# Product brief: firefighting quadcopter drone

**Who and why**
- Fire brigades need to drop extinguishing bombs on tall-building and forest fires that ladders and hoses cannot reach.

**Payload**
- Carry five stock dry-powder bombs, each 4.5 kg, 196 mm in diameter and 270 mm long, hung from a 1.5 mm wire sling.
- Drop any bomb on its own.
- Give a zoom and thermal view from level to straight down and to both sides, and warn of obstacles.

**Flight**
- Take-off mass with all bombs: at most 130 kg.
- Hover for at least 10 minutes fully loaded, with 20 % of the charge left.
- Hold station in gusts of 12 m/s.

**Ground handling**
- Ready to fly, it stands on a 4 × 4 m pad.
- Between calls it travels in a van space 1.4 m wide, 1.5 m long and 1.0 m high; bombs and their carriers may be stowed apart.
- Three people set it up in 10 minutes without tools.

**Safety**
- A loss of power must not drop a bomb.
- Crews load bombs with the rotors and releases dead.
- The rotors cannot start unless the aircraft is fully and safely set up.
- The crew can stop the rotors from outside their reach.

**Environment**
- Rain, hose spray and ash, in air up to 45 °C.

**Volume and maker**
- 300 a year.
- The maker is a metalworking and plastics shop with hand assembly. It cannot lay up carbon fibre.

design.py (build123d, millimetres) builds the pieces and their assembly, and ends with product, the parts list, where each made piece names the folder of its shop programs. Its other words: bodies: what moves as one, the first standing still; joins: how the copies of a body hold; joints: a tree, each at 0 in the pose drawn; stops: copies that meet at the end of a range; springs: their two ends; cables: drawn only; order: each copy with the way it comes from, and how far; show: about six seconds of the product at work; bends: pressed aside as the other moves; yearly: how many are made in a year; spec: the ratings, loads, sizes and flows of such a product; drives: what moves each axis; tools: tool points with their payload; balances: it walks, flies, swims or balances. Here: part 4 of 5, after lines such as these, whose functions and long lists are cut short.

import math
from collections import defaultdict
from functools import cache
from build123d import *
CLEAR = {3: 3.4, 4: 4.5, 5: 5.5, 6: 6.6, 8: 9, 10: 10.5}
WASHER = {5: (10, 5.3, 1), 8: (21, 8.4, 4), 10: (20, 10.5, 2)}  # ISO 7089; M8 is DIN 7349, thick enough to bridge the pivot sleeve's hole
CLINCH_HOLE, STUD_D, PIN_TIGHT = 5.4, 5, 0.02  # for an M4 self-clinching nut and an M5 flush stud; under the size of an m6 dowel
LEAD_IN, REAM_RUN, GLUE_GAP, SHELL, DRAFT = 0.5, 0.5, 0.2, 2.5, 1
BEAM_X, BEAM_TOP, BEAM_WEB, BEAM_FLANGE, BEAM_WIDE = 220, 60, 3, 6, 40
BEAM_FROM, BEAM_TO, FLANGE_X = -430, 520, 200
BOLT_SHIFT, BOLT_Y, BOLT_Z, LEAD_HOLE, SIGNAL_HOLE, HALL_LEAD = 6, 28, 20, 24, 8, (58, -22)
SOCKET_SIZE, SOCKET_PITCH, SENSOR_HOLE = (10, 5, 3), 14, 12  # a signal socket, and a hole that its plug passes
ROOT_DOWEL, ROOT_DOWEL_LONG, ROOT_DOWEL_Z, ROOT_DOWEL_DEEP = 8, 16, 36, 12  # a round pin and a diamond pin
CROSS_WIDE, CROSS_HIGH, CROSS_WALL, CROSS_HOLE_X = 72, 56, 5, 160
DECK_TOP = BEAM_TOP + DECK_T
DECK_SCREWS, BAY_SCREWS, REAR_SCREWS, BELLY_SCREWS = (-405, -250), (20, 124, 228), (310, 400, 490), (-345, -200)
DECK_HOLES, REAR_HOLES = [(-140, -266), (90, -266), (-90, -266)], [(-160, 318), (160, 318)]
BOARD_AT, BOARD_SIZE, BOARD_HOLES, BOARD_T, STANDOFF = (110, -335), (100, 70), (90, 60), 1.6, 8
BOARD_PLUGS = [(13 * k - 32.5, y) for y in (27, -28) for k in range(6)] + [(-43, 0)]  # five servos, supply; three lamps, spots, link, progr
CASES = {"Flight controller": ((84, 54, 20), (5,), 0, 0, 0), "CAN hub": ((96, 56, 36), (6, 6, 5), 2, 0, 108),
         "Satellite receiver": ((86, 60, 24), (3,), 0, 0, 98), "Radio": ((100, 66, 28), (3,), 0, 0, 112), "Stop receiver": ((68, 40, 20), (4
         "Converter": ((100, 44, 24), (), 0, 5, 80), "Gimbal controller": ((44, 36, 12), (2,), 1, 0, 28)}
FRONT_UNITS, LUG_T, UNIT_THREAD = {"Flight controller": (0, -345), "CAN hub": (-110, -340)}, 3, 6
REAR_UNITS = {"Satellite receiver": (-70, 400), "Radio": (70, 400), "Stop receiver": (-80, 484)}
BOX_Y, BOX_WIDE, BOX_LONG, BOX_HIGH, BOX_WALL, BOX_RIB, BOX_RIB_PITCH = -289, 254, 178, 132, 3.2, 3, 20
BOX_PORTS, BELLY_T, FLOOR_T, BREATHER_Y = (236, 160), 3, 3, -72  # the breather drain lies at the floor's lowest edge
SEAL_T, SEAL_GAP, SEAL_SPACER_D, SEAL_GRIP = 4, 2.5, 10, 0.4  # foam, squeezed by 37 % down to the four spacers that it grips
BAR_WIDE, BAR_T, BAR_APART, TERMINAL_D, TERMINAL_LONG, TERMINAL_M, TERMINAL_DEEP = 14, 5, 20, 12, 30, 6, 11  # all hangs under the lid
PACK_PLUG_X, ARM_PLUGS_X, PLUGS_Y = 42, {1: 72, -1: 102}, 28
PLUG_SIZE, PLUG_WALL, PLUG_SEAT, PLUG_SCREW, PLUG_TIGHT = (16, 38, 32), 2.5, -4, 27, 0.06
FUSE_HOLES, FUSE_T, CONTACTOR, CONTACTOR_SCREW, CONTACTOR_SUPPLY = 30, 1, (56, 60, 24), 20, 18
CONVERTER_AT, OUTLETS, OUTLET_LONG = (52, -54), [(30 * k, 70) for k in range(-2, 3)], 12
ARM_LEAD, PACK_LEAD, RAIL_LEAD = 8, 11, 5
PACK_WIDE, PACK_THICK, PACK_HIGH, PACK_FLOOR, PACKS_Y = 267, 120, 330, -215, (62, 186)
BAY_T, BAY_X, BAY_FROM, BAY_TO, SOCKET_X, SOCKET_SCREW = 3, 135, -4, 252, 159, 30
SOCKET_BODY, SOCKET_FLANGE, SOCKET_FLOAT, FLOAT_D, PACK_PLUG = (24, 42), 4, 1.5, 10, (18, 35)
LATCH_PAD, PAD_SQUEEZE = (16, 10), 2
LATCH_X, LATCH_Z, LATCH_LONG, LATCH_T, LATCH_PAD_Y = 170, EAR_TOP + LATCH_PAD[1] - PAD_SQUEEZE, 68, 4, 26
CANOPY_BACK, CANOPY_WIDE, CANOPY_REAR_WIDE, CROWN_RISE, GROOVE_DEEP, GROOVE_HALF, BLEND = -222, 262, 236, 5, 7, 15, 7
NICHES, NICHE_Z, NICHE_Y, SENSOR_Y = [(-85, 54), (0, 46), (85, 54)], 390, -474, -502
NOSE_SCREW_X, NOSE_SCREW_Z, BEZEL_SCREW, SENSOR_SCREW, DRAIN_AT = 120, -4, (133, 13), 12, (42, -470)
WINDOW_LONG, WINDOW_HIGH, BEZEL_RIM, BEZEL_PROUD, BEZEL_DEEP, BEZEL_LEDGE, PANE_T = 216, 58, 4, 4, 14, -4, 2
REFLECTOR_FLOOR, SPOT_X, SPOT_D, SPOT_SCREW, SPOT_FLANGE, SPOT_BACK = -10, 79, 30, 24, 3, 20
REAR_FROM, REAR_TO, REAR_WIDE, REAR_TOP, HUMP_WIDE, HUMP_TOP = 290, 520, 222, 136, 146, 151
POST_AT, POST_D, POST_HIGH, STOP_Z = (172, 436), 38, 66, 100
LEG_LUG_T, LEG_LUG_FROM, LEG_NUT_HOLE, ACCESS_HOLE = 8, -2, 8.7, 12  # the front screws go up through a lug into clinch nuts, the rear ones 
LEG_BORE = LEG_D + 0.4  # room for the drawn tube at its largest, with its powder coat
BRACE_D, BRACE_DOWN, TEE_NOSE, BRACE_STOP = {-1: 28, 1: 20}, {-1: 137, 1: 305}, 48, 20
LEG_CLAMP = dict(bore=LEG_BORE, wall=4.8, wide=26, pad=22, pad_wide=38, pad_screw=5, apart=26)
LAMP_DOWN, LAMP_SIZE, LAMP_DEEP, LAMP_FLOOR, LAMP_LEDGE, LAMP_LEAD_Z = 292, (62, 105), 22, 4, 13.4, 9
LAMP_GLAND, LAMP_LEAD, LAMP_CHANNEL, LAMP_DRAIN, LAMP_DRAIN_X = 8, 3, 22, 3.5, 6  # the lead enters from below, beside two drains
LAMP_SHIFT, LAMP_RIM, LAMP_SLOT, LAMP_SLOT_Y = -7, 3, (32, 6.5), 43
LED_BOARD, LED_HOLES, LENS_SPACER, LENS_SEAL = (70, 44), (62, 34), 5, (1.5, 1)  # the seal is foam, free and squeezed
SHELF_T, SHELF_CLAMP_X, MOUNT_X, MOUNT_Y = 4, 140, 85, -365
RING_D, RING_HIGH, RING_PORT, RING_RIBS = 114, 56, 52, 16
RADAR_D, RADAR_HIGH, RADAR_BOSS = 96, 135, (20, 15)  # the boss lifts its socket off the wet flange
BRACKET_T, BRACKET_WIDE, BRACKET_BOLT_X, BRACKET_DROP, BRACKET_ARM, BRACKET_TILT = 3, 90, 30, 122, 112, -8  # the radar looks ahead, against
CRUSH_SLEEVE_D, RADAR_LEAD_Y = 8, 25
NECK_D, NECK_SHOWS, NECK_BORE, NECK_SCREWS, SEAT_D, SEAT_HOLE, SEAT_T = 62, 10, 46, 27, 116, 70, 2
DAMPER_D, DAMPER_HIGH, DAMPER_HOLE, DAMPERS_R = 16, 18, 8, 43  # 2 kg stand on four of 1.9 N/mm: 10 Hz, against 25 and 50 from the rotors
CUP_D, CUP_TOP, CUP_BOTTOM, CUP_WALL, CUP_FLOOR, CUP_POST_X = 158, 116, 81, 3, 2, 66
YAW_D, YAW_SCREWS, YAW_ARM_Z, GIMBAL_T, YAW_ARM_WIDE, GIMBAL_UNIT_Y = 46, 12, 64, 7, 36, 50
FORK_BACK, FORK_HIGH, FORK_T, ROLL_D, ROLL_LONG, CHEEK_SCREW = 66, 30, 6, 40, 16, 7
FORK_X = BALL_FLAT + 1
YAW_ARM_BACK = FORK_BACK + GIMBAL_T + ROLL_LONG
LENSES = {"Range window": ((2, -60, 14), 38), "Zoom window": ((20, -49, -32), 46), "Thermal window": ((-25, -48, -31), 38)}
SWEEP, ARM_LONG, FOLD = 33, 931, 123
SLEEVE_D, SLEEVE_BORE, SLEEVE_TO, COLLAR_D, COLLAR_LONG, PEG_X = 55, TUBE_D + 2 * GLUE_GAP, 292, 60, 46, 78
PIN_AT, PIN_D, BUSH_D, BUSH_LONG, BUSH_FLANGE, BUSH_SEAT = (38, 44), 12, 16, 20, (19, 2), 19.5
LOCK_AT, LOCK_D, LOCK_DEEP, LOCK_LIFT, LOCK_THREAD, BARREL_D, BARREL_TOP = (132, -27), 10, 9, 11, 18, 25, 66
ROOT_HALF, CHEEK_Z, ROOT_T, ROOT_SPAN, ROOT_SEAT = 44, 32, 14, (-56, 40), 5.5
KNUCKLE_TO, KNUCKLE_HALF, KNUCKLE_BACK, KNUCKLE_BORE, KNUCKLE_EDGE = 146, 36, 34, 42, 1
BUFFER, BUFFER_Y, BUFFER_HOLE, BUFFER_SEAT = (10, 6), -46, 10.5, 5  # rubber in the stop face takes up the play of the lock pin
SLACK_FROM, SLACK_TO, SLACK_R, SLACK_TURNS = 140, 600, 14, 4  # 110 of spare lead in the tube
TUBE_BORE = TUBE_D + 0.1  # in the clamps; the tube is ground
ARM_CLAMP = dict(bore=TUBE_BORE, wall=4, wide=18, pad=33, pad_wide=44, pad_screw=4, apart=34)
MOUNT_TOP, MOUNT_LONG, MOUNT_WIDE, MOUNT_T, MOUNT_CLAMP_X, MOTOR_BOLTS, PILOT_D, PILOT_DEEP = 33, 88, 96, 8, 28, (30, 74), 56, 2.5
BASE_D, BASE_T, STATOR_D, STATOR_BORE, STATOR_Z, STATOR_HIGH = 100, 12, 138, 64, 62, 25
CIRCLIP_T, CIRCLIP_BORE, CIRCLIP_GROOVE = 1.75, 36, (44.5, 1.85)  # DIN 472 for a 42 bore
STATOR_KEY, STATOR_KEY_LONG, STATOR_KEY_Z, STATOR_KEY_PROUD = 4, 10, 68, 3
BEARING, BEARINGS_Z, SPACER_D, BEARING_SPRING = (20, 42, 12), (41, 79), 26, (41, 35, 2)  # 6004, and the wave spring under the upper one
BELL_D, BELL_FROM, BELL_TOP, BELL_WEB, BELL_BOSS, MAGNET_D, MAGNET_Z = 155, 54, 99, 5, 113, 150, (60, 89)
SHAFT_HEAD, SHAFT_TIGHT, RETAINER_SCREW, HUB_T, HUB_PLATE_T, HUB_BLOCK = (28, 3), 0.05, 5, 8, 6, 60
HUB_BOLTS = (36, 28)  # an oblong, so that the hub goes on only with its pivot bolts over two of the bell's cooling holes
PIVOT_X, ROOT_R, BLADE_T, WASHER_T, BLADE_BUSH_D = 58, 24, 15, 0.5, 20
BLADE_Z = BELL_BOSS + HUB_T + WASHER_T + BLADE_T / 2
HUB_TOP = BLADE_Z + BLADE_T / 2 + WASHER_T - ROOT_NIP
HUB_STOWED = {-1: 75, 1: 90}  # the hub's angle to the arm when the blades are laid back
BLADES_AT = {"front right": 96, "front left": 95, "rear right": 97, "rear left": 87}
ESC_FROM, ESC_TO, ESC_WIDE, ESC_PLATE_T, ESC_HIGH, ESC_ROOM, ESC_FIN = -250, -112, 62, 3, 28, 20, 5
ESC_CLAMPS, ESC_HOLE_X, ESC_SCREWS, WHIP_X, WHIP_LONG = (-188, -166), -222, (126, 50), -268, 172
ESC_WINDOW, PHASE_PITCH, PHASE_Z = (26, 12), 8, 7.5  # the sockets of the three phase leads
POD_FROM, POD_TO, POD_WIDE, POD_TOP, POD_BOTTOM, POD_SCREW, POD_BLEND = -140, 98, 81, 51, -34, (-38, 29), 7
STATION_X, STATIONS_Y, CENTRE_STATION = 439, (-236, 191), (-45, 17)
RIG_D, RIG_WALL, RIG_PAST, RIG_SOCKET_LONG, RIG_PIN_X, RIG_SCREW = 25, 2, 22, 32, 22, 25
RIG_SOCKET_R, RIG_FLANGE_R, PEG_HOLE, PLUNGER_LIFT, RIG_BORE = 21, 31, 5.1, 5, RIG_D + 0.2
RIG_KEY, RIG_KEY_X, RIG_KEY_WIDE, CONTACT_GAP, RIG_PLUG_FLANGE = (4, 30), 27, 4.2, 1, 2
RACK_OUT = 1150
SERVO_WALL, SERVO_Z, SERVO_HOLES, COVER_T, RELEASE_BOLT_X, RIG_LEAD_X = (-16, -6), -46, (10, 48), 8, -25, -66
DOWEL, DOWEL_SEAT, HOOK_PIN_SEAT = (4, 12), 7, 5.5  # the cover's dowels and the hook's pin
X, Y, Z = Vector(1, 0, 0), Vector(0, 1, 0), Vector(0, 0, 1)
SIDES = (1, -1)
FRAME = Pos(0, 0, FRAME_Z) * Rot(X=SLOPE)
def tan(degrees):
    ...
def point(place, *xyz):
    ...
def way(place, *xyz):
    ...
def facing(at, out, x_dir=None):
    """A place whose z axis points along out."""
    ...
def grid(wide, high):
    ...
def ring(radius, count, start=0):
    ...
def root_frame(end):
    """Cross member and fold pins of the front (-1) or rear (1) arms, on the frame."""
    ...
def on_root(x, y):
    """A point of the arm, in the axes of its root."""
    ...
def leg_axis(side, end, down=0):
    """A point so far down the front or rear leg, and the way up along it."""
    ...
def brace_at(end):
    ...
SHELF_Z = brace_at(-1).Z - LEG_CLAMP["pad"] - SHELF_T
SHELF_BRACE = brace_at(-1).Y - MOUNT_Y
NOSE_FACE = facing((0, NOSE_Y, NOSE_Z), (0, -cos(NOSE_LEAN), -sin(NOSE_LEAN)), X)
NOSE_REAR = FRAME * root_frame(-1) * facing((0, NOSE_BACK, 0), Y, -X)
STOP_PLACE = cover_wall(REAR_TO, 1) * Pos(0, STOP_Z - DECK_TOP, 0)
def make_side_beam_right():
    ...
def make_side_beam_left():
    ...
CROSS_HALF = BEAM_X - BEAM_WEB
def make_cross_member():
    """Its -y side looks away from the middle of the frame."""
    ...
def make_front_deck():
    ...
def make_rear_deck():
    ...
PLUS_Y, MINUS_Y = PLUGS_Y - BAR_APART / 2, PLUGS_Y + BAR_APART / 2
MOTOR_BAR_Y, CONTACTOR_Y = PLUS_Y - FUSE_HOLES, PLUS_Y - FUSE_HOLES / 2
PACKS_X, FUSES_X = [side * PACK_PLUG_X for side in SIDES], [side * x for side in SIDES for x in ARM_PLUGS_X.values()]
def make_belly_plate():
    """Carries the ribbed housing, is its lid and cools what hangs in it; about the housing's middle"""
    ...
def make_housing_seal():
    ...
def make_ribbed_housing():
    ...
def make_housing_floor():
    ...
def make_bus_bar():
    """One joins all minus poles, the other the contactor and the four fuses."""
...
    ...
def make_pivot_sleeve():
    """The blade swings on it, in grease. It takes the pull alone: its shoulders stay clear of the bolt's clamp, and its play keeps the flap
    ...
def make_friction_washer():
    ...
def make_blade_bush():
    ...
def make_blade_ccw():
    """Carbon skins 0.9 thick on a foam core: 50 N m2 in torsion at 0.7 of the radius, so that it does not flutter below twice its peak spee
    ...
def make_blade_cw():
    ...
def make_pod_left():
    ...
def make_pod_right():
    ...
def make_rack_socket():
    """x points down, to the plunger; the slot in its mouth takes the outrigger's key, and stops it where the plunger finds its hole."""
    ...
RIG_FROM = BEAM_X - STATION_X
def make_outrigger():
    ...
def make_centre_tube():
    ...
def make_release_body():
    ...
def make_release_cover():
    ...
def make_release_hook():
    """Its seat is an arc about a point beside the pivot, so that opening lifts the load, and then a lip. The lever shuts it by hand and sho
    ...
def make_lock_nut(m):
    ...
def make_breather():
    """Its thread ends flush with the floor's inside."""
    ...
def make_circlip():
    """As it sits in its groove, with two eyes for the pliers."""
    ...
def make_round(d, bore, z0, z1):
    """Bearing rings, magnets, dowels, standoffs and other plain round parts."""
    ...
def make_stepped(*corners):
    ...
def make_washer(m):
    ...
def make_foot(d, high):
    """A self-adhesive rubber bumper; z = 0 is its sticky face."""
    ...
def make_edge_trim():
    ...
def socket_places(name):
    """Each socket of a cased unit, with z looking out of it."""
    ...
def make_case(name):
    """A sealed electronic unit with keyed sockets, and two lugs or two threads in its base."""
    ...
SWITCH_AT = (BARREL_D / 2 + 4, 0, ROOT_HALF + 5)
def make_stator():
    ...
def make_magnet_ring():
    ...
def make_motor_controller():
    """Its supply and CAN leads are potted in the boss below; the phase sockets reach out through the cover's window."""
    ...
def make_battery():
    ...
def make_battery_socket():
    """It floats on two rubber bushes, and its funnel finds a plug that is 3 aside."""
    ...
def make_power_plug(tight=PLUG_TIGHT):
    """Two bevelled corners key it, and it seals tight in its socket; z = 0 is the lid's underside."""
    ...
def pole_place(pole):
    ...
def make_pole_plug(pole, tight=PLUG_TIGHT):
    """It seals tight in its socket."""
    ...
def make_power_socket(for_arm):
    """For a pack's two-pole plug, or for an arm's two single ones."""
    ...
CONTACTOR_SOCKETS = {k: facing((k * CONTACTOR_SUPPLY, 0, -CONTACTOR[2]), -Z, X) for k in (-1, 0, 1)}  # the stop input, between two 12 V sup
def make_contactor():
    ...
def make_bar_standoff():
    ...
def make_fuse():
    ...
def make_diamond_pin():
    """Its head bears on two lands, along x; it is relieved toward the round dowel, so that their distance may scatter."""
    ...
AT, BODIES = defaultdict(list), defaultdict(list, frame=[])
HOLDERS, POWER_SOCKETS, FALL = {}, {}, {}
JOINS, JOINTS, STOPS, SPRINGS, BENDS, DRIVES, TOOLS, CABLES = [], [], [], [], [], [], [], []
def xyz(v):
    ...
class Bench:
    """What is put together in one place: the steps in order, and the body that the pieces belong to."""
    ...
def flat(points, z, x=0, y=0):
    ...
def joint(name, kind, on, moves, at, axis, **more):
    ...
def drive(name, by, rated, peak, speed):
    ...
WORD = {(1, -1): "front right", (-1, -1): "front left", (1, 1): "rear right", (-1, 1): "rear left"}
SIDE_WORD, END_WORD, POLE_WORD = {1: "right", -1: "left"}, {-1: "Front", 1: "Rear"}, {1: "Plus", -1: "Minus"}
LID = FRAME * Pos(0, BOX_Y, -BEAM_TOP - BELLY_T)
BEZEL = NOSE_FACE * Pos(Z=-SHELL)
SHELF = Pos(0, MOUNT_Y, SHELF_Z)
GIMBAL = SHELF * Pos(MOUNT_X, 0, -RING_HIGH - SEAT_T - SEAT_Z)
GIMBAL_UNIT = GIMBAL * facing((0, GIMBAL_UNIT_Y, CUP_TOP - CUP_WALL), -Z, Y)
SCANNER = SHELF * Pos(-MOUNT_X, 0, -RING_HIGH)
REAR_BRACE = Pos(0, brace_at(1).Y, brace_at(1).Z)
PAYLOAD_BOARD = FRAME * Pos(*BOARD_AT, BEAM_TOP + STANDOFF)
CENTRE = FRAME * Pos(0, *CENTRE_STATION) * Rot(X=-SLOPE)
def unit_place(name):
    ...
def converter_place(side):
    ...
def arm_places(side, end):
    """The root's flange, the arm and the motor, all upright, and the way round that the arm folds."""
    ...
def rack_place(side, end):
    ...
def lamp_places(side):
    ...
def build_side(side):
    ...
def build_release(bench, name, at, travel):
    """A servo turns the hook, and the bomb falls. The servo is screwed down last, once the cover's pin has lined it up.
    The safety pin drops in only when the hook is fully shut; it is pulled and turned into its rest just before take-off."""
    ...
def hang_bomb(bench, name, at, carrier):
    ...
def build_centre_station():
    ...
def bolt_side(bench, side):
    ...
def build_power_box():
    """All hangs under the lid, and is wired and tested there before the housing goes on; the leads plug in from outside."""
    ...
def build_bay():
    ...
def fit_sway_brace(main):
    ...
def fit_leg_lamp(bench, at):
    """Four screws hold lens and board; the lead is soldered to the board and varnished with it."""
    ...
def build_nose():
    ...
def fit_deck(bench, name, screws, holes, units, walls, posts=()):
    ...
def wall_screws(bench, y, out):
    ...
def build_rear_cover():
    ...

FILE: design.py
def build_isolator():
    """The gimbal hangs by its neck from the carrier, so that the dampers are pressed, and never pulled."""
    bench = Bench("gimbal isolator")
    plate = bench.put("Damper seat", GIMBAL * Pos(Z=SEAT_Z))
    dampers = [bench.put("Damper", GIMBAL * Pos(x, y, SEAT_Z + SEAT_T), travel=20, press=plate) for x, y in ring(DAMPERS_R, 4)]
    carrier = bench.put("Damper carrier", GIMBAL * Pos(Z=CARRIER_Z), travel=20)
    JOINS.extend([damper, carrier, "press"] for damper in dampers)
    bench.put("Gimbal neck", GIMBAL, -Z)
    bench.screws("Cap screw M3x8", GIMBAL, flat(ring(NECK_SCREWS, 4, 45), CARRIER_Z + SEAT_T))
    return bench


def build_shelf():
    bench = Bench("payload shelf")
    shelf = bench.put("Payload shelf", SHELF)
    bench.put("Sensor bush", SHELF * Pos(-MOUNT_X, 0, SHELF_T), travel=20, press=shelf)
    for side in SIDES:
        bench.put("Ribbed mount", SHELF * Pos(side * MOUNT_X, 0, -RING_HIGH), -Z)
        bench.screws("Button screw M4x12", SHELF, flat(ring(RING_PORT, 4, 45), SHELF_T, side * MOUNT_X))
    bench.put("Scanning radar", SCANNER, -Z)
    bench.screws("Cap screw M4x12", SCANNER, flat(ring(RING_PORT, 4, 45), -4), -Z)
    bench.take(build_isolator(), -Z, 40)
    bench.screws("Button screw M4x8", GIMBAL, flat(ring(RING_PORT, 4, 45), SEAT_Z), -Z)
    base = Bench("gimbal base")
    cup = base.put("Gimbal cup", GIMBAL)
    base.put("Sensor bush", GIMBAL * CUP_LEAD, travel=20, press=cup)
    yaw = [base.lay("Yaw stator", GIMBAL * facing((0, 0, CUP_TOP - CUP_WALL), -Z, X)), base.lay("Yaw rotor", GIMBAL * Pos(Z=YAW_ARM_Z + GIMBAL_T), "gimbal yaw")]
    base.step(yaw, -Z, 60)
    base.screws("Cap screw M3x8", GIMBAL, flat(ring(YAW_SCREWS + 4, 2), CUP_TOP))
    base.put("Gimbal controller", GIMBAL_UNIT)
    base.screws("Sealing screw M4x8", GIMBAL, flat(GIMBAL_UNIT_SCREWS, CUP_TOP))
    base.screws("Spacer post", GIMBAL, flat(ring(CUP_POST_X, 2), CUP_TOP - CUP_WALL), -Z)
    base.screws("Cap screw M3x8", GIMBAL, flat(ring(CUP_POST_X, 2), CUP_TOP))
    bench.take(base, -Z, 60)
    bench.screws("Cap screw M3x8", GIMBAL, flat(ring(NECK_SCREWS, 4, 45), CUP_TOP - CUP_WALL), -Z)
    bench.put("Gimbal floor", GIMBAL, -Z)
    bench.screws("Button screw M3x8", GIMBAL, flat(ring(CUP_POST_X, 2), CUP_BOTTOM), -Z)
    arm = bench.put("Yaw arm", GIMBAL, -Z, body="gimbal yaw")
    bench.put("Signal bush", GIMBAL * facing((0, YAW_ARM_BACK + GIMBAL_T, 0), Y), travel=20, body="gimbal yaw", press=arm)
    bench.screws("Sunk screw M3x12", GIMBAL, flat(ring(YAW_SCREWS, 2), YAW_ARM_Z), -Z, "gimbal yaw")
    roll = [bench.lay("Roll stator", GIMBAL * facing((0, YAW_ARM_BACK, 0), -Y, X), "gimbal yaw"),
            bench.lay("Roll rotor", GIMBAL * facing((0, FORK_BACK + GIMBAL_T, 0), Y, X), "gimbal roll")]
    bench.step(roll, -Z, 60)
    bench.screws("Button screw M3x12", GIMBAL, [(s * YAW_SCREWS, YAW_ARM_BACK + GIMBAL_T, 0) for s in SIDES], Y, "gimbal yaw")
    fork = bench.put("Roll fork", GIMBAL, -Z, body="gimbal roll")
    bench.put("Signal bush", GIMBAL * facing((0, FORK_BACK, 0), -Y), travel=20, body="gimbal roll", press=fork)
    bench.screws("Sunk screw M3x12", GIMBAL, [(s * YAW_SCREWS, FORK_BACK, 0) for s in SIDES], -Y, "gimbal roll")
    pitch = [bench.lay("Pitch stator", GIMBAL * Rot(Y=90), "gimbal roll"), bench.lay("Camera head", GIMBAL, "camera")]
    bench.step(pitch + [bench.lay(name, GIMBAL, "camera") for name in LENSES], -Y, 180)
    for side in SIDES:
        at = GIMBAL * Rot(Y=side * 90)
        bench.put("Ball cheek", at, travel=20, body="gimbal roll")
        bench.screws("Cap screw M3x16", at, [(s * CHEEK_SCREW, 0, CHEEK_SEAT) for s in SIDES], body="gimbal roll", clear=20)
    joint("gimbal yaw", "hinge", "frame", "gimbal yaw", GIMBAL * Pos(Z=CUP_BOTTOM), Z, range=[-150, 150])
    joint("gimbal roll", "hinge", "gimbal yaw", "gimbal roll", GIMBAL * Pos(Y=YAW_ARM_BACK - ROLL_LONG / 2), Y, range=[-45, 45])
    joint("gimbal pitch", "hinge", "gimbal roll", "camera", GIMBAL, -X, range=[-90, 70])
    drive("gimbal yaw", yaw, 0.2, 0.4, 180)
    drive("gimbal roll", roll, 0.12, 0.25, 180)
    drive("gimbal pitch", pitch, 0.12, 0.25, 180)
    return bench


def build_motor(name, at, turned_at):
    """Direct drive, 0.21 N m/A: a hover takes 19 N m at 1510 rpm, and the peak of 45 N m gives 675 N at 2330 rpm."""
    turning = f"{name} rotor"
    rotor = Bench(f"{name} bell", turning)
    bell = rotor.put("Motor bell", turned_at)
    magnets = rotor.put("Magnet ring", at, -Z, glue=bell)
    rotor.put("Motor shaft", at, travel=80, press=bell)
    bench = Bench(f"{name} motor", f"{name} arm")
    base = bench.put("Motor base", at)
    liner = bench.put("Bearing liner", at, -Z, 70, press=base)
    for z, out in zip(BEARINGS_Z, (-Z, Z)):
        rings = [bench.lay("Bearing outer ring", at * Pos(Z=z)), bench.lay("Bearing inner ring", at * Pos(Z=z), turning)]
        bench.step(rings, way(at, out), 40)
        if out.Z < 0:
            JOINS.append([rings[0], liner, "press"])
            bench.put("Circlip", at * Pos(Z=z - CIRCLIP_T), -Z, 20, snap=liner)
            bench.put("Bearing spacer", at, body=turning)
            bench.put("Bearing spring", at * Pos(Z=BEARINGS_Z[1] - BEARING_SPRING[2]))
    bench.put("Stator key", at * facing((STATOR_BORE / 2 + STATOR_KEY_PROUD - STATOR_KEY_LONG, 0, STATOR_KEY_Z), X), travel=20, press=base)
    stator = bench.put("Stator", at, glue=base)
    bench.put("Bell spacer", at, body=turning)
    bench.take(rotor, way(at, Z), 70)
    bench.put("Shaft retainer", at, -Z, body=turning)
    bench.screws("Cap screw M5x16", at, flat(ring(RETAINER_SCREW, 2), BEARINGS_Z[0] - 4), -Z, turning)
    joint(turning, "hinge", bench.body, turning, at * Pos(Z=BEARINGS_Z[1]), Z)
    drive(turning, [stator, magnets], 25, 45, 15000)
    return bench


def build_propeller(name, at, hand):
    """Each bolt clamps a blade's root between the plates, on two PTFE washers, with 4 kN: these faces take the flap moment, at 2 MPa in a hover and 8 at the peak."""
    bench = Bench(f"{name} propeller", f"{name} rotor")
    hub, pivots = bench.put("Propeller hub", at), [at * Rot(Z=a) * Pos(PIVOT_X, 0, BLADE_Z) for a in (0, 180)]
    for k, pivot in enumerate(pivots, 1):
        body, under = f"{name} blade {k}", pivot * Pos(Z=-BLADE_T / 2 - WASHER_T)
        bench.put("Pivot sleeve", under)
        bench.put("Friction washer", under)
        bushed = Bench(body, body)
        blade = bushed.put("Blade CW" if hand > 0 else "Blade CCW", pivot)
        bushed.put("Blade bush", pivot, glue=blade)
        bench.take(bushed, way(pivot, Z), 40)
        washer = bench.put("Friction washer", pivot * Pos(Z=BLADE_T / 2))
        joint(body, "hinge", bench.body, body, pivot, Z, range=[-90, 90], holds_by=[washer, blade])
        STOPS.extend({"joint": body, "at": end, "between": [blade, hub]} for end in (-90, 90))
    bench.put("Hub plate", at * Pos(Z=HUB_TOP))
    bench.screws("Washer M8", at, flat(ring(PIVOT_X, 2), HUB_TOP + HUB_PLATE_T))
    bench.screws("Button screw M8x50", at, flat(ring(PIVOT_X, 2), HUB_TOP + HUB_PLATE_T + WASHER[8][2]))
    bench.screws("Washer M8", at, flat(ring(PIVOT_X, 2), BELL_BOSS), -Z)
    bench.screws("Lock nut M8", at, flat(ring(PIVOT_X, 2), BELL_BOSS - WASHER[8][2]), -Z)
    return bench


def fit_arm(main, side, end, root):
    name, (_, arm, motor, hand) = WORD[side, end], arm_places(side, end)
    either = arm * Rot(X=90 - 90 * hand)
    pin, lock = (arm * Pos(x, hand * y, 0) for x, y in (PIN_AT, LOCK_AT))
    collar_at = lambda x, up=1: motor * facing((x, 0, 0), X, up * Y)
    bench = Bench(f"{name} arm", f"{name} arm")
    knuckle = bench.put("Knuckle", either)
    for s in SIDES:
        bench.put("Hinge bush", pin * facing((0, 0, s * (KNUCKLE_Z - 0.1 - BUSH_LONG)), s * Z), travel=30, press=knuckle)
    bench.put("Lead guide", either * facing((KNUCKLE_BACK, 0, 0), -X), travel=30, glue=knuckle)
    bench.put("Magnet", lock * facing((0, 0, LOCK_DEEP + 1 - KNUCKLE_Z), -Z), travel=20, glue=knuckle)
    sleeve = bench.put("Arm sleeve", either, X, 100, glue=knuckle)
    collar = bench.put("Arm collar", arm, X, glue=sleeve)
    spar_copy = bench.put(f"{END_WORD[end]} arm tube", motor * Pos(X=-ARM_LONG), X, 250, glue=sleeve)
    bench.screws("Button screw M6x16", either, [(PEG_X, -KNUCKLE_HALF, 0)], -Y)
    if end > 0:
        clamp = bench.clamp("Arm clamp", collar_at(WHIP_X, -1), spar_copy, TUBE_BORE, 340)
        foot = collar_at(WHIP_X, -1) * facing((0, ARM_CLAMP["pad"], 0), Y, X)
        bench.put("Lead sleeve", foot, travel=20, press=clamp)
        bench.put("Whip antenna", foot)
        bench.screws("Button screw M4x10", foot, [(s * ARM_CLAMP["apart"] / 2, 0, 3) for s in SIDES])
    for x in ESC_CLAMPS:
        bench.clamp("Arm clamp", collar_at(x), spar_copy, TUBE_BORE, 260)
    plate = bench.put("Controller plate", motor * Pos(Z=ARM_CLAMP["pad"]))
    bench.put("Harness bush", motor * Pos(ESC_HOLE_X, 0, ESC_Z), travel=20, press=plate)
    bench.screws("Button screw M4x10", motor, [(x, s * ARM_CLAMP["apart"] / 2, ESC_Z) for x in ESC_CLAMPS for s in SIDES])
    controller, at = Bench(f"{name} controller", bench.body), motor * Pos(ESC_X, 0, ESC_Z)
    controller.put("Motor controller", at, -Z, glue=controller.put("Controller cover", at))
    bench.take(controller, way(motor, Z), 40)
    bench.screws("Cap screw M3x25", at, flat(grid(*ESC_SCREWS), ESC_HIGH - ESC_SINK), clear=10)
    bench.clamp("Motor mount", collar_at(0), spar_copy, TUBE_BORE, 110, screws=(-MOUNT_CLAMP_X, MOUNT_CLAMP_X))
    bench.screws("Set screw M5x8", motor, [(0, 0, MOUNT_TOP - PILOT_DEEP)])
    rotor = motor * Rot(Z=BLADES_AT[name])
    bench.take(build_motor(name, motor, rotor), way(motor, Z), 40)
    bench.screws("Cap screw M8x20", motor, flat(grid(*MOTOR_BOLTS), MOUNT_TOP - MOUNT_T), -Z)
    for s in SIDES:
        bench.put(f"Pod {SIDE_WORD[-s]}", motor, s * Y, 100)
        bench.screws("Cap screw M4x10", motor, [(POD_SCREW[0], s * (MOUNT_WIDE / 2 + SHELL), POD_SCREW[1])], s * Y)
    main.take(bench, way(arm, X), 150)
    main.put("Hinge pin", pin, travel=100)
    main.put("Pin washer", pin * facing((0, 0, PIN_FOOT), -Z), travel=20)
    main.screws("Button screw M6x12", pin, [(0, 0, PIN_FOOT - 3)], -Z)
    main.put("Hall switch", lock, -Z, 25)
    plunger = Bench(f"{name} plunger", f"{name} lock")
    barrel = plunger.put("Lock barrel", lock, body="frame")
    plunger.put("Lock switch", lock * Rot(Z=90 * hand), travel=30, body="frame", clamp=barrel)
    spring = plunger.put("Lock spring", lock * Pos(Z=SPRING_FROM), -Z, body="frame")
    bolt = plunger.put("Lock pin", lock, -Z)
    knob = plunger.put("Lock knob", lock * Pos(Z=BARREL_TOP))
    plunger.screws("Cap screw M4x10", lock, [(0, 0, BARREL_TOP + 4)])
    main.take(plunger, way(lock, Z), 40)
    main.take(build_propeller(name, rotor, hand), way(motor, Z), 40)
    main.screws("Cap screw M6x45", rotor, flat(grid(*HUB_BOLTS), HUB_TOP + HUB_PLATE_T), body=f"{name} rotor")

    joint(f"{name} lock", "slide", "frame", plunger.body, lock * Pos(Z=ROOT_HALF), Z, range=[0, LOCK_LIFT])
    SPRINGS.append({"copy": spring, "from": ["frame", xyz(point(lock, 0, 0, SPRING_TO))], "to": [plunger.body, xyz(point(lock, 0, 0, SPRING_FROM))]})
    # The racks come off and the blades are laid along the arm before it folds; a front arm passes under the rear one
    first = {f"{name} lock": LOCK_LIFT, **{f"{WORD[side, e]} rack": RACK_OUT for e in SIDES},
             f"{name} rotor": -BLADES_AT[name] - hand * HUB_STOWED[end], f"{name} blade 1": -90 * hand, f"{name} blade 2": 90 * hand}
    joint(f"{name} fold", "hinge", "frame", bench.body, pin, hand * Z, range=[0, FOLD], after=first, holds_by=[bolt, knuckle])
    BENDS.append([collar, HOLDERS[side, end]])
    STOPS.extend([{"joint": f"{name} lock", "at": 0, "between": [knob, barrel]}, {"joint": f"{name} lock", "at": LOCK_LIFT, "between": [bolt, barrel]},
                  {"joint": f"{name} fold", "at": 0, "between": [knuckle, root]}, {"joint": f"{name} fold", "at": FOLD, "between": [collar, HOLDERS[side, end]]}])


def fit_rack(main, side, end):
    name, at = WORD[side, end], rack_place(side, end)
    bench = Bench(f"{name} rack", f"{name} rack")
    rig = bench.put("Outrigger", at)
    bench.put("Rack key", at * facing((RIG_FROM + RIG_KEY_X, 0.3 - RIG_D / 2, 0), Y), travel=40, press=rig)
    bench.put("Rack plug", at * facing((RIG_FROM + CONTACT_GAP, 0, 0), X), -Z, glue=rig)
    bench.put("Signal bush", at * facing((RIG_LEAD_X, 0, -RIG_D / 2), -Z), travel=20, press=rig)
    station = build_release(bench, name, at, 100)
    bench.put("Tube cap", at * facing((RIG_PAST, 0, 0), X), press=rig)
    main.take(bench, way(at, X), 60)
    pin_at = at * facing((RIG_FROM + RIG_PIN_X, 0, -RIG_SOCKET_R), -Z, X)
    body, pin = main.lay("Plunger body", pin_at), main.lay("Plunger pin", pin_at, f"{name} rack pin")
    main.steer([body, pin], pin_at, 20 * Z, 100 * X)
    joint(f"{name} rack pin", "slide", "frame", f"{name} rack pin", pin_at, Z, range=[0, PLUNGER_LIFT], holds_by=[pin, body])
    joint(f"{name} rack", "slide", "frame", bench.body, at * Pos(RIG_FROM + RIG_PIN_X, 0, 0), X, range=[0, RACK_OUT], comes_out=True,
          after={f"{name} rack pin": PLUNGER_LIFT}, holds_by=[pin, rig])
    return station


def build_aircraft():
    main, right, left = Bench("aircraft"), build_side(1), build_side(-1)
    main.take(right, X, 10)
    for end in SIDES:
        at = FRAME * root_frame(end) * Pos(Y=end * BOLT_SHIFT) * Rot(Z=90 + 90 * end)
        member = main.put("Cross member", at, end * X, 80)
        for side in SIDES:
            main.put("Slot grommet", at * facing((side * CROSS_HOLE_X, CROSS_WIDE / 2, 0), Y, X), travel=20, press=member)
    centre, station = build_centre_station()
    main.take(centre, -X, 80)
    roots, stations = bolt_side(main, 1), [station]
    braces = [main.put(f"{END_WORD[end]} brace", Pos(0, brace_at(end).Y, brace_at(end).Z), -X, glue=f"{END_WORD[end]} tee-1") for end in (-1, 1)]
    for side in SIDES:
        at = facing((side * SHELF_CLAMP_X, brace_at(-1).Y, brace_at(-1).Z), -X, Y)
        main.clamp("Leg clamp", at, braces[0], LEG_BORE, 380)
    main.take(left, -X, 80)
    JOINS.extend([copy, f"{END_WORD[end]} tee-2", "glue"] for copy, end in zip(braces, (-1, 1)))
    roots |= bolt_side(main, -1)
    main.take(build_power_box(), way(FRAME, -Z), 20)
    main.screws("Button screw M4x8", FRAME, [(side * FLANGE_X, y, -BEAM_TOP - BELLY_T) for side in SIDES for y in BELLY_SCREWS], -Z)
    main.take(build_bay(), way(FRAME, Z), 300)
    main.screws("Button screw M4x8", FRAME, [(side * FLANGE_X, y, BAY_TOP) for side in SIDES for y in BAY_SCREWS])
    fit_sway_brace(main)
    main.take(build_nose(), way(NOSE_REAR, -Z), 100)
    main.screws("Cap screw M4x50", NOSE_REAR, [(side * NOSE_SCREW_X, NOSE_SCREW_Z, -SHELL) for side in SIDES], -Z)

    fit_deck(main, "Front deck", DECK_SCREWS, DECK_HOLES, FRONT_UNITS, [(CANOPY_BACK, 1)], grid(*BOARD_HOLES))
    main.put("Payload board", PAYLOAD_BOARD)
    main.screws("Button screw M3x8", PAYLOAD_BOARD, flat(grid(*BOARD_HOLES), BOARD_T))
    main.put("Canopy", FRAME, travel=160)
    wall_screws(main, CANOPY_BACK, 1)
    main.screws("Button screw M4x12", NOSE_FACE, [(side * BEZEL_SCREW[0], BEZEL_SCREW[1], 0) for side in SIDES])
    fit_deck(main, "Rear deck", REAR_SCREWS, REAR_HOLES, REAR_UNITS, [(REAR_FROM, -1), (REAR_TO, 1)])
    main.take(build_rear_cover(), way(FRAME, Z), 100)
    wall_screws(main, REAR_FROM, -1)
    wall_screws(main, REAR_TO, 1)

    main.take(build_shelf(), -Z, 60)
    main.screws("Button screw M5x12", SHELF, flat(grid(2 * SHELF_CLAMP_X, LEG_CLAMP["apart"]), 0, y=SHELF_BRACE), -Z)
    for side in SIDES:
        fit_leg_lamp(main, lamp_places(side)[1])
    bolts = lambda y: [(s * BRACKET_BOLT_X, y, 0) for s in SIDES]
    main.screws("Crush sleeve", REAR_BRACE, bolts(-BRACE_D[1] / 2), Y)
    main.put("Radar bracket", REAR_BRACE, -Y)
    main.screws("Cap screw M5x35", REAR_BRACE, bolts(BRACKET_Y - BRACKET_T / 2), -Y, clear=120)
    main.screws("Washer M5", REAR_BRACE, bolts(BRACE_D[1] / 2), Y)
    main.screws("Lock nut M5", REAR_BRACE, bolts(BRACE_D[1] / 2 + WASHER[5][2]), Y)
    main.put("Terrain radar", REAR_BRACE * BRACKET_PAD, -Z)
    main.screws("Button screw M4x10", REAR_BRACE * BRACKET_PAD, [(s * BRACKET_BOLT_X, 0, BRACKET_T) for s in SIDES])

    for side, end in WORD:
        fit_arm(main, side, end, roots[side, end])
    for x, socket in POWER_SOCKETS.items():  # by hand, through the open gap behind the front deck
        at = LID * Pos(x, PLUGS_Y, 0)
        plugs = [main.lay(f"{POLE_WORD[pole]} plug", at * pole_place(pole)) for pole in SIDES] if x in FUSES_X else [main.lay("Power plug", at)]
        main.steer(plugs, LID, 45 * Z, 130 * Y, 300 * Z)
        JOINS.extend([plug, socket, "press"] for plug in plugs)
    for side, y in zip(SIDES, PACKS_Y):
        main.put("Battery", FRAME * Pos(Y=y) * Rot(Z=90 - 90 * side), travel=320)
    for side in SIDES:
        at, latch = FRAME * Pos(side * LATCH_X, BAY_Y, LATCH_Z), Bench(f"{SIDE_WORD[side]} latch")
        bar = latch.put("Battery latch", at)
        for s in SIDES:
            latch.put("Latch pad", at * Pos(Y=s * LATCH_PAD_Y), -Z, 20, glue=bar)
        main.take(latch, way(at, Z), 60)
        main.put("Thumb screw", at * Pos(Z=LATCH_T), travel=20)
    stations += [fit_rack(main, side, end) for side, end in WORD]
    for station in stations:
        hang_bomb(main, *station)
    return main.steps


ORDER = build_aircraft()


# ---------------------------------------------------------------- Wiring

def on(place, *corners, body="frame"):
    return [(body, point(place, *c)) for c in corners]


def cable(d, corners, finish="black rubber"):
    """Straight runs between the corners, with bends of a little over three diameters; a corner that has a direction is a point on a curve."""
    (first, a), (last, b) = corners[0], corners[-1]
    through = [[first, xyz(a), xyz((corners[1][1] - a).normalized())]]
    for (_, before, *_), (body, here, *along), (_, after, *_) in zip(corners, corners[1:], corners[2:]):
        come, go = along * 2 or ((here - before).normalized(), (after - here).normalized())
        reach = 3.2 * d * tan(come.get_angle(go) / 2)
        through += [[body, xyz(here - come * reach), xyz(come)], [body, xyz(here + go * reach), xyz(go)]] if reach > 0.2 else [[body, xyz(here), xyz(go)]]
    CABLES.append({"d": d, "finish": finish, "through": through + [[last, xyz(b), xyz((b - corners[-2][1]).normalized())]]})


def port(unit, k, out=14, at=None):
    """From one of a cased unit's sockets, a little way out; each takes one lead."""
    return on((at or unit_place(unit)) * socket_places(unit)[k], (0, 0, -SOCKET_SIZE[2] / 2), (0, 0, out))


def outlet(k, z):
    """Down to one of the small sockets on the power box, from a height on the frame."""
    x, y = OUTLETS[k]
    return on(FRAME, (x, BOX_Y + y, z)) + on(LID, (x, y, BELLY_T + OUTLET_LONG))


def inlet(k, z):
    """Up to the same socket inside the box."""
    return on(LID, (*OUTLETS[k], z), (*OUTLETS[k], BELLY_T - OUTLET_LONG))


def power_plug(x, pole, z):
    """Up from the plus (1) or minus (-1) pole of a power plug, to a height on the frame."""
    y = PLUGS_Y - pole * BAR_APART / 2
    return on(LID, (x, y, PLUG_SEAT + PLUG_SIZE[2])) + on(FRAME, (x, BOX_Y + y, z))


def channel(side, z, to):
    """Aft between a side beam and the battery bay."""
    return on(FRAME, (side * 176, -200, z), (side * 176, to, z))


def below(grommet, k, z):
    """Down through a grommet, each cable in its own place in the bore."""
    x, y = (a + b for a, b in zip(grommet, ring(6.5, 12)[k]))
    return on(FRAME, (x, y, DECK_TOP + 19), (x, y, z))


def header(k):
    """Up from one of the payload board's plugs."""
    x, y = BOARD_PLUGS[k]
    return on(PAYLOAD_BOARD, (x, y, BOARD_T), (x, y, 24))


def through_arm(side, end, shift, z):
    """Into the cross member, through the root and the bell mouth; in the tube it lies in a coil, which pays out as the arm folds."""
    _, arm, _, hand = arm_places(side, end)
    x, y = side * (CROSS_HOLE_X + shift), end * (BOLT_SHIFT - shift)
    root = on(FRAME * root_frame(end), (x, -end * 50, z), (x, y, z), (side * (BEAM_X + ROOT_T + 3), y, z))
    body, pitch = f"{WORD[side, end]} arm", (SLACK_TO - SLACK_FROM) / SLACK_TURNS
    thirds = ring(SLACK_R, 3, math.degrees(math.atan2(z, hand * shift))) * SLACK_TURNS
    coil = [(body, point(arm, SLACK_FROM + pitch * k / 3, u, v), way(arm, pitch / math.tau, -v, u).normalized()) for k, (u, v) in enumerate(thirds + thirds[:1])]
    straight = lambda *xs: on(arm, *[(x, hand * shift, z) for x in xs], body=body)
    return root + straight(KNUCKLE_BACK + 8, PEG_X + 12) + coil + straight(SLACK_TO + 40)

def wire_arm(side, end, k):
    """The controller comes with its leads and their plugs, which are drawn through tube, bell mouth and root, and picked out of the cross member's slot."""
    name, (flange, arm, motor, hand) = WORD[side, end], arm_places(side, end)
    body = f"{name} arm"
    rise = lambda x, y, z: on(motor, (ESC_HOLE_X + x, y, z), (ESC_HOLE_X + x, y, ESC_Z - 3), body=body)
    aft = lambda z, to: channel(side, z, to) * (end > 0)
    for pole, colour in zip(SIDES, ("red rubber", "black rubber")):
        z = 4.3 * pole
        run = on(FRAME, (side * CROSS_HOLE_X, -170, z - 36), (side * CROSS_HOLE_X, 230, z - 36)) * (end > 0)
        cable(ARM_LEAD, power_plug(side * ARM_PLUGS_X[end], pole, 2) + run + through_arm(side, end, 0, z) + rise(1.4 - z, 0, z), colour)
    # A shock cord is tied across the coil; it draws the leads back through the bell mouth as the arm opens, so that no loop is left between the stop faces
    cable(3, on(arm, (SLACK_FROM, 0, 0), (SLACK_TO + 40, 0, 0), body=body), "yellow rubber")
    cable(4, port("CAN hub", 8 + k) + below(DECK_HOLES[0], k, 30) + aft(-22, 250) + through_arm(side, end, 7, 0) + rise(0, 7 * hand, 0))
    for y in (-PHASE_PITCH, 0, PHASE_PITCH):
        cable(6, on(motor, (ESC_TO - 5, y, ESC_Z + PHASE_Z), (-68, y, ESC_Z + PHASE_Z), (-54, y, STATOR_Z - 5), body=body))
    (x, y), (along, z) = on_root(*LOCK_AT), HALL_LEAD
    on_flange = lambda *corners: on(flange, *[(u, hand * v, w) for u, v, w in corners])
    hall = lambda z: (x - 3.4, y + 7.2, z)
    cable(3, port("CAN hub", 2 + k) + below(DECK_HOLES[0], 5 + k, 22) + aft(-28, 260) + on_flange((-35, along, z), (18, along, z), (18, along, -53), hall(-53)))
    switch = on(arm, *[(u, hand * (LOCK_AT[1] + SWITCH_AT[0]), SWITCH_AT[2]) for u in (LOCK_AT[0] - 4, 30)])
    cable(3, switch + on_flange((18, along + 8, ROOT_HALF + 3), (18, along + 8, -58), hall(-58)))
    if end > 0:
        whip = on(motor, (WHIP_X, 0, 0), (WHIP_X, 0, -ARM_CLAMP["pad"] - 1.5), body=body)
        cable(3, port("Radio", side > 0, 26) + below(REAR_HOLES[side > 0], 3, 20)[:1] + through_arm(side, end, -7, 0) + whip)
    y = STATIONS_Y[end > 0]
    cable(3, header(k) + below(DECK_HOLES[1], k, 30) + aft(-16, y - 40) + on(FRAME, (side * 180, y, 0), (side * (CROSS_HALF - 8), y, 0)))
    cable(3, on(rack_place(side, end), (RIG_FROM + 13, 0, 6.5), (RIG_LEAD_X, 0, 6.5), (RIG_LEAD_X, 0, SERVO_Z), (-46, 0, SERVO_Z), body=f"{name} rack"))


def wire_power_box():
    contactor = lambda k: on(LID * Pos(Y=CONTACTOR_Y) * CONTACTOR_SOCKETS[k], (0, 0, -1.5), (0, 0, 22))
    for side in SIDES:
        converter = lambda k, z: port("Converter", k, -z - CASES["Converter"][0][2], converter_place(side))
        for k, (y, colour) in enumerate(((PLUS_Y, "red rubber"), (MINUS_Y, "black rubber"))):
            cable(3, converter(k, -52) + on(LID, (side * (PACK_PLUG_X - 8), y, -52), (side * (PACK_PLUG_X - 8), y, -TERMINAL_LONG - BAR_T)), colour)
        for k in (1, 2):
            cable(RAIL_LEAD, converter(k + 1, -62) + inlet(2 + side * k, -62), "red rubber")
        cable(3, converter(4, -CONTACTOR[2] - 22) + contactor(side)[::-1], "red rubber")
    cable(3, contactor(0) + inlet(2, -CONTACTOR[2] - 22))
    cable(RAIL_LEAD, port("CAN hub", 0, 16) + below(DECK_HOLES[2], 0, 36) + outlet(0, 36), "red rubber")
    cable(RAIL_LEAD, port("CAN hub", 1, 15) + below(DECK_HOLES[2], 10, 41) + outlet(3, 41), "red rubber")
    cable(4, port("Flight controller", 3, 20) + below(DECK_HOLES[2], 2, 30) + outlet(1, 30), "red rubber")
    cable(RAIL_LEAD, header(5) + below(DECK_HOLES[1], 8, 36) + outlet(4, 36), "red rubber")


def wire_stop():
    """The receiver's four leads: to the contactor, from the hub, to the payload board, and to the button."""
    def forward(k, place, z):
        return port("Stop receiver", k, 14 + 6 * k) + on(FRAME, (6 * k - 152, 446 - 2 * k, 76 + 8 * k)) + below(REAR_HOLES[0], place, z)

    cable(3, forward(0, 9, -50) + channel(-1, -50, 0)[:1] + outlet(2, -12))
    cable(3, port("CAN hub", 16) + below(DECK_HOLES[0], 10, 14) + channel(-1, -38, 270) + forward(1, 11, 4)[::-1], "red rubber")
    cable(3, header(12) + below(DECK_HOLES[1], 7, 16) + channel(-1, -34, 270) + forward(2, 1, 16)[::-1])
    cable(3, port("Stop receiver", 3, 16) + on(FRAME * STOP_PLACE, (0, 0, -70), (0, 0, -26)))


def wire_body():
    for side, pack in zip(SIDES, PACKS_Y):
        right = side > 0
        for pole, colour in zip(SIDES, ("red rubber", "black rubber")):
            y, z = pack - 9 * pole, -12 + 5.8 * pole
            cable(PACK_LEAD, power_plug(side * PACK_PLUG_X, pole, 8) + on(FRAME, (side * SOCKET_X, -130, z), (side * SOCKET_X, y, z), (side * SOCKET_X, y, BAY_TOP - 24)), colour)
        data = on(FRAME, (side * (SOCKET_X - 8), pack - 17, BAY_TOP - 24), (side * (SOCKET_X - 8), pack - 17, -26), (side * (SOCKET_X - 8), -200, -26))
        cable(3, data + below(DECK_HOLES[1], 9 + right, 24)[::-1] + port("Flight controller", 1 + right, 20)[::-1])
        post, socket = (side * POST_AT[0], POST_AT[1]), port("Satellite receiver", 1 + right, 24)
        cable(3, socket + [("frame", socket[-1][1] + way(FRAME, 0, 0, 27))] + on(FRAME, (*post, 102), (*post, REAR_TOP - 16)))
        slot = lambda y: on(FRAME, (side * 156, y, -30), (side * 156, y, -80))
        drip = [(0, 105, LAMP_LEAD_Z), (-side * 24, 70, -8), (-side * 24, -90, -8), (0, -90, LAMP_LEAD_Z)]
        lamp = on(lamp_places(side)[1], (0, LAMP_DOWN - 95, LAMP_LEAD_Z), *drip, (0, LAMP_SHIFT - 12, LAMP_LEAD_Z), (0, LAMP_SHIFT, LAMP_LEDGE))
        cable(LAMP_LEAD, header(6 + right) + on(FRAME, (120, -290, 96)) + below(DECK_HOLES[1], 5 + right, 40) + slot(-290) + on(FRAME, (side * 165, -420, -130)) + lamp)
        if right:  # a slack loop, which leaves the dampers free
            hang = on(GIMBAL * CUP_LEAD, (0, -20, 50), (0, 0, 20), (0, 0, -7)) + port("Gimbal controller", 2, 16, GIMBAL_UNIT)[::-1]
        else:
            hang = on(Pos(Z=SHELF_Z + 24), (-148, -335, 0), (-MOUNT_X, MOUNT_Y, 0)) + on(SCANNER, (0, 0, RADAR_BOSS[1] - 1.5))
        cable(4, port("CAN hub", 6 + right) + below(DECK_HOLES[2], 7 + right, 46) + slot(-304) + hang)
        unit = port("Radio", 2, 20) if right else port("Satellite receiver", 0, 20)
        cable(4, port("CAN hub", 13 + right) + below(DECK_HOLES[2], 4 + right, 26) + channel(side, -44, 270) + below(REAR_HOLES[right], 6, 10)[::-1] + unit[::-1])
    cable(3, header(4) + below(DECK_HOLES[1], 4, 30) + on(CENTRE, (-80, -40, -30), (-80, 0, SERVO_Z), (-46, 0, SERVO_Z)))
    cable(4, port("Flight controller", 4, 24) + port("CAN hub", 12, 20)[::-1])
    cable(3, port("Flight controller", 0) + on(FRAME, (50, -300, 96), (100, -330, 96)) + header(10)[::-1])
    behind = [("frame", point(FRAME, leg_axis(1, 1, down)[0] - X * clear)) for down, clear in ((20, 30), (90, 18), (BRACE_DOWN[1] - 40, 18))]
    cable(4, port("CAN hub", 15) + below(DECK_HOLES[2], 6, 20) + channel(1, -50, 410) + behind
          + on(REAR_BRACE, (170, 0, 13), (62, -4, 13), (20, -34, -10)) + on(REAR_BRACE * BRACKET_PAD, (0, RADAR_LEAD_Y, 40), (0, RADAR_LEAD_Y, -1.5)))
    for k, (x, _) in zip((18, 17), NICHES):
        cable(3, port("CAN hub", k, 20) + on(FRAME, (x, -458, 76)) + on(Pos(), (x, SENSOR_Y, 490), (x, SENSOR_Y, NICHE_Z + SHELL)))
    cable(3, header(8) + on(FRAME, (40, -455, 80)) + on(BEZEL, (0, 0, -60), (0, 0, -BEZEL_DEEP - BOARD_T)))
    spot = lambda x, y, out: on(BEZEL, (x, y, -BEZEL_DEEP - SPOT_BACK), (x, y, -BEZEL_DEEP - SPOT_BACK - out))
    cable(3, header(9) + on(FRAME, (90, -455, 80)) + spot(SPOT_X, 6, 26)[::-1])
    cable(3, spot(SPOT_X, -6, 20) + spot(-SPOT_X, -6, 20)[::-1])
    for k, (out, a) in enumerate(((16, 160), (26, 185))):  # the stator's two leads: windings and encoder; slip ring
        z = CUP_TOP - CUP_WALL - CASES["Gimbal controller"][0][2] / 2
        cable(3, port("Gimbal controller", k, out, GIMBAL_UNIT) + on(GIMBAL * Rot(Z=a), (YAW_D / 2 + out + 3, 0, z), (YAW_D / 2, 0, z)))
    cable(3, on(GIMBAL, (0, YAW_D / 2, 75.5), (0, 76, 75.5), (0, YAW_ARM_BACK + 19, 46), (0, YAW_ARM_BACK + 19, 0), (0, YAW_ARM_BACK, 0), body="gimbal yaw"))
    ribbon = [(0, FORK_BACK + GIMBAL_T, 0), (0, FORK_BACK - 2, 0), (32, FORK_BACK - 2, 0), (FORK_X - 0.5, 48, 0), (FORK_X - 0.5, 20, 0)]
    cable(0.4, on(GIMBAL, *ribbon, body="gimbal roll"), "#c87820 plastic")


for number, corner in enumerate(WORD):
    wire_arm(*corner, number)
wire_power_box()
wire_stop()
wire_body()


if __name__ == "__main__":
    assembly = Compound(children=[
        *[at * make_side_beam_right() for at in AT["Side beam right"]],  # Side beam right
        *[at * make_side_beam_left() for at in AT["Side beam left"]],  # Side beam left
        *[at * make_cross_member() for at in AT["Cross member"]],  # Cross member
        *[at * make_front_deck() for at in AT["Front deck"]],  # Front deck
        *[at * make_rear_deck() for at in AT["Rear deck"]],  # Rear deck
        *[at * make_belly_plate() for at in AT["Belly plate"]],  # Belly plate
        *[at * make_ribbed_housing() for at in AT["Ribbed housing"]],  # Ribbed housing
        *[at * make_housing_floor() for at in AT["Housing floor"]],  # Housing floor
        *[at * make_housing_seal() for at in AT["Housing seal"]],  # Housing seal
        *[at * make_bus_bar() for at in AT["Bus bar"]],  # Bus bar
        *[at * make_pack_link() for at in AT["Pack link"]],  # Pack link
        *[at * make_bay_side() for at in AT["Bay side"]],  # Bay side
        *[at * make_bay_tray() for at in AT["Bay tray"]],  # Bay tray
        *[at * make_sway_brace() for at in AT["Sway brace"]],  # Sway brace
        *[at * make_battery_guide() for at in AT["Battery guide"]],  # Battery guide
        *[at * make_latch_post() for at in AT["Latch post"]],  # Latch post
        *[at * make_battery_latch() for at in AT["Battery latch"]],  # Battery latch
        *[at * make_arm_holder() for at in AT["Arm holder"]],  # Arm holder
        *[at * make_canopy() for at in AT["Canopy"]],  # Canopy
        *[at * make_lower_nose() for at in AT["Lower nose"]],  # Lower nose
        *[at * make_nose_spacer() for at in AT["Nose spacer"]],  # Nose spacer
        *[at * make_bezel() for at in AT["Bezel"]],  # Bezel
        *[at * make_nose_window() for at in AT["Nose window"]],  # Nose window
        *[at * make_rear_cover() for at in AT["Rear cover"]],  # Rear cover
        *[at * make_leg() for at in AT["Leg"]],  # Leg
        *[at * make_front_leg_socket() for at in AT["Front leg socket"]],  # Front leg socket
        *[at * make_rear_leg_socket() for at in AT["Rear leg socket"]],  # Rear leg socket
        *[at * make_leg_clamp() for at in AT["Leg clamp"]],  # Leg clamp
        *[at * make_front_tee() for at in AT["Front tee"]],  # Front tee
        *[at * make_rear_tee() for at in AT["Rear tee"]],  # Rear tee
        *[at * make_front_brace() for at in AT["Front brace"]],  # Front brace
        *[at * make_rear_brace() for at in AT["Rear brace"]],  # Rear brace
        *[at * make_lamp_housing() for at in AT["Lamp housing"]],  # Lamp housing
        *[at * make_lamp_lens() for at in AT["Lamp lens"]],  # Lamp lens
        *[at * make_lens_seal() for at in AT["Lens seal"]],  # Lens seal
        *[at * make_lamp_board() for at in AT["Lamp board"]],  # Lamp board
        *[at * make_payload_board() for at in AT["Payload board"]],  # Payload board
        *[at * make_payload_shelf() for at in AT["Payload shelf"]],  # Payload shelf
        *[at * make_ribbed_mount() for at in AT["Ribbed mount"]],  # Ribbed mount
        *[at * make_radar_bracket() for at in AT["Radar bracket"]],  # Radar bracket
        *[at * make_damper_seat() for at in AT["Damper seat"]],  # Damper seat
        *[at * make_damper_carrier() for at in AT["Damper carrier"]],  # Damper carrier
        *[at * make_gimbal_neck() for at in AT["Gimbal neck"]],  # Gimbal neck
        *[at * make_gimbal_cup() for at in AT["Gimbal cup"]],  # Gimbal cup
        *[at * make_gimbal_floor() for at in AT["Gimbal floor"]],  # Gimbal floor
        *[at * make_yaw_arm() for at in AT["Yaw arm"]],  # Yaw arm
        *[at * make_roll_fork() for at in AT["Roll fork"]],  # Roll fork
        *[at * make_ball_cheek() for at in AT["Ball cheek"]],  # Ball cheek
        *[at * make_arm_root() for at in AT["Arm root"]],  # Arm root
        *[at * make_knuckle() for at in AT["Knuckle"]],  # Knuckle
        *[at * make_lead_guide() for at in AT["Lead guide"]],  # Lead guide
        *[at * make_hinge_bush() for at in AT["Hinge bush"]],  # Hinge bush
        *[at * make_hinge_pin() for at in AT["Hinge pin"]],  # Hinge pin
        *[at * make_pin_washer() for at in AT["Pin washer"]],  # Pin washer
        *[at * make_lock_barrel() for at in AT["Lock barrel"]],  # Lock barrel
        *[at * make_lock_pin() for at in AT["Lock pin"]],  # Lock pin
        *[at * make_lock_spring() for at in AT["Lock spring"]],  # Lock spring
        *[at * make_lock_knob() for at in AT["Lock knob"]],  # Lock knob
        *[at * make_arm_sleeve() for at in AT["Arm sleeve"]],  # Arm sleeve
        *[at * make_arm_collar() for at in AT["Arm collar"]],  # Arm collar
        *[at * make_front_arm_tube() for at in AT["Front arm tube"]],  # Front arm tube
        *[at * make_rear_arm_tube() for at in AT["Rear arm tube"]],  # Rear arm tube
        *[at * make_arm_clamp() for at in AT["Arm clamp"]],  # Arm clamp
        *[at * make_controller_plate() for at in AT["Controller plate"]],  # Controller plate
        *[at * make_controller_cover() for at in AT["Controller cover"]],  # Controller cover
        *[at * make_motor_mount() for at in AT["Motor mount"]],  # Motor mount
        *[at * make_motor_base() for at in AT["Motor base"]],  # Motor base
        *[at * make_bearing_liner() for at in AT["Bearing liner"]],  # Bearing liner
        *[at * make_motor_bell() for at in AT["Motor bell"]],  # Motor bell
        *[at * make_motor_shaft() for at in AT["Motor shaft"]],  # Motor shaft
        *[at * make_bell_spacer() for at in AT["Bell spacer"]],  # Bell spacer
        *[at * make_bearing_spacer() for at in AT["Bearing spacer"]],  # Bearing spacer
        *[at * make_shaft_retainer() for at in AT["Shaft retainer"]],  # Shaft retainer
        *[at * make_propeller_hub() for at in AT["Propeller hub"]],  # Propeller hub
        *[at * make_hub_plate() for at in AT["Hub plate"]],  # Hub plate
        *[at * make_pivot_sleeve() for at in AT["Pivot sleeve"]],  # Pivot sleeve
        *[at * make_friction_washer() for at in AT["Friction washer"]],  # Friction washer
        *[at * make_blade_bush() for at in AT["Blade bush"]],  # Blade bush
        *[at * make_blade_ccw() for at in AT["Blade CCW"]],  # Blade CCW
        *[at * make_blade_cw() for at in AT["Blade CW"]],  # Blade CW
        *[at * make_pod_left() for at in AT["Pod left"]],  # Pod left
        *[at * make_pod_right() for at in AT["Pod right"]],  # Pod right
        *[at * make_rack_socket() for at in AT["Rack socket"]],  # Rack socket
        *[at * make_outrigger() for at in AT["Outrigger"]],  # Outrigger
        *[at * make_centre_tube() for at in AT["Centre tube"]],  # Centre tube
        *[at * make_release_body() for at in AT["Release body"]],  # Release body
        *[at * make_release_cover() for at in AT["Release cover"]],  # Release cover
        *[at * make_release_hook() for at in AT["Release hook"]],  # Release hook
        *[at * make_lock_nut(4) for at in AT["Lock nut M4"]],  # Lock nut M4
        *[at * make_washer(5) for at in AT["Washer M5"]],  # Washer M5
        *[at * make_washer(8) for at in AT["Washer M8"]],  # Washer M8
        *[at * make_washer(10) for at in AT["Washer M10"]],  # Washer M10
        *[at * make_stepped((2, -0.9), (CLINCH_HOLE / 2, -0.9), (CLINCH_HOLE / 2, 0), (3.95, 0), (3.95, 2), (2, 2)) for at in AT["Clinch nut"]],  # Clinch nut
        *[at * make_stepped((3, -0.9), (LEG_NUT_HOLE / 2, -0.9), (LEG_NUT_HOLE / 2, 0), (5.5, 0), (5.5, 4), (3, 4)) for at in AT["Clinch nut M6"]],  # Clinch nut M6
        *[at * make_round(STUD_D, 0, 0, 15) for at in AT["Flush stud"]],  # Flush stud
        *[at * make_round(ROOT_DOWEL, 0, 0, ROOT_DOWEL_LONG) for at in AT["Root dowel"]],  # Root dowel
        *[at * make_diamond_pin() for at in AT["Diamond pin"]],  # Diamond pin
        *[at * make_round(STATOR_KEY, 0, 0, STATOR_KEY_LONG) for at in AT["Stator key"]],  # Stator key
        *[at * make_foot(*LATCH_PAD) for at in AT["Latch pad"]],  # Latch pad
        *[at * make_foot(*BUFFER) for at in AT["Buffer"]],  # Buffer
        *[at * make_round(SEAL_SPACER_D, 5.3, 0, SEAL_GAP) for at in AT["Seal spacer"]],  # Seal spacer
        *[at * make_round(CRUSH_SLEEVE_D, 5.3, 0, BRACE_D[1]) for at in AT["Crush sleeve"]],  # Crush sleeve
        *[at * make_round(6, 3.2, 0, LENS_SPACER) for at in AT["Lens spacer"]],  # Lens spacer
        *[at * make_round(6, 3, 0, 30) for at in AT["Spacer post"]],  # Spacer post
        *[at * make_round(SIGNAL_HOLE + 0.4, 4, -11, 0) for at in AT["Lead sleeve"]],  # Lead sleeve
        *[at * make_lock_nut(5) for at in AT["Lock nut M5"]],  # Lock nut M5
        *[at * make_lock_nut(8) for at in AT["Lock nut M8"]],  # Lock nut M8
        *[at * make_lock_nut(10) for at in AT["Lock nut M10"]],  # Lock nut M10
        *[at * make_round(4.2, 3, 0, STANDOFF) for at in AT["Standoff"]],  # Standoff
        *[at * make_round(DOWEL[0], 0, 0, DOWEL[1]) for at in AT["Hook pin"]],  # Hook pin
        *[at * make_round(DOWEL[0], 0, 0, DOWEL[1]) for at in AT["Cover dowel"]],  # Cover dowel
        *[at * make_round(RIG_KEY[0], 0, 0, RIG_KEY[1]) for at in AT["Rack key"]],  # Rack key
        *[at * make_round(10, 0, 0, 10) for at in AT["Magnet"]],  # Magnet
        *[at * make_round(27, BEARING[0], 0, BEARING[2]) for at in AT["Bearing inner ring"]],  # Bearing inner ring
        *[at * make_round(BEARING[1], 27.2, 0, BEARING[2]) for at in AT["Bearing outer ring"]],  # Bearing outer ring
        *[at * make_round(*BEARING_SPRING[:2], 0, BEARING_SPRING[2]) for at in AT["Bearing spring"]],  # Bearing spring
        *[at * make_circlip() for at in AT["Circlip"]],  # Circlip
        *[at * make_stator() for at in AT["Stator"]],  # Stator
        *[at * make_magnet_ring() for at in AT["Magnet ring"]],  # Magnet ring
        *[at * make_motor_controller() for at in AT["Motor controller"]],  # Motor controller
        *[at * make_battery() for at in AT["Battery"]],  # Battery
        *[at * make_battery_socket() for at in AT["Battery socket"]],  # Battery socket
        *[at * make_stepped((2.15, 0), (FLOAT_D / 2, 0), (FLOAT_D / 2, SOCKET_FLANGE), (7, SOCKET_FLANGE), (7, SOCKET_FLANGE + 1.5), (2.15, SOCKET_FLANGE + 1.5)) for at in AT["Float bush"]],  # Float bush
        *[at * make_edge_trim() for at in AT["Edge trim"]],  # Edge trim
        *[at * make_power_plug() for at in AT["Power plug"]],  # Power plug
        *[at * make_power_socket(for_arm=False) for at in AT["Power socket"]],  # Power socket
        *[at * make_pole_plug(1) for at in AT["Plus plug"]],  # Plus plug
        *[at * make_pole_plug(-1) for at in AT["Minus plug"]],  # Minus plug
        *[at * make_power_socket(for_arm=True) for at in AT["Arm socket"]],  # Arm socket
        *[at * make_breather() for at in AT["Breather drain"]],  # Breather drain
        *[at * make_contactor() for at in AT["Contactor"]],  # Contactor
        *[at * make_bar_standoff() for at in AT["Bar standoff"]],  # Bar standoff
        *[at * make_fuse() for at in AT["Arm fuse"]],  # Arm fuse
        *[at * make_round(TERMINAL_D, CLEAR[TERMINAL_M], 0, BAR_T) for at in AT["Fuse spacer"]],  # Fuse spacer
        *[at * make_stepped((0, -OUTLET_LONG), (8, -OUTLET_LONG), (8, 0), (10, 0), (10, 3), (6, 3), (6, OUTLET_LONG), (0, OUTLET_LONG)) for at in AT["Outlet"]],  # Outlet
        *[at * make_case("Converter") for at in AT["Converter"]],  # Converter
        *[at * make_case("Flight controller") for at in AT["Flight controller"]],  # Flight controller
        *[at * make_case("CAN hub") for at in AT["CAN hub"]],  # CAN hub
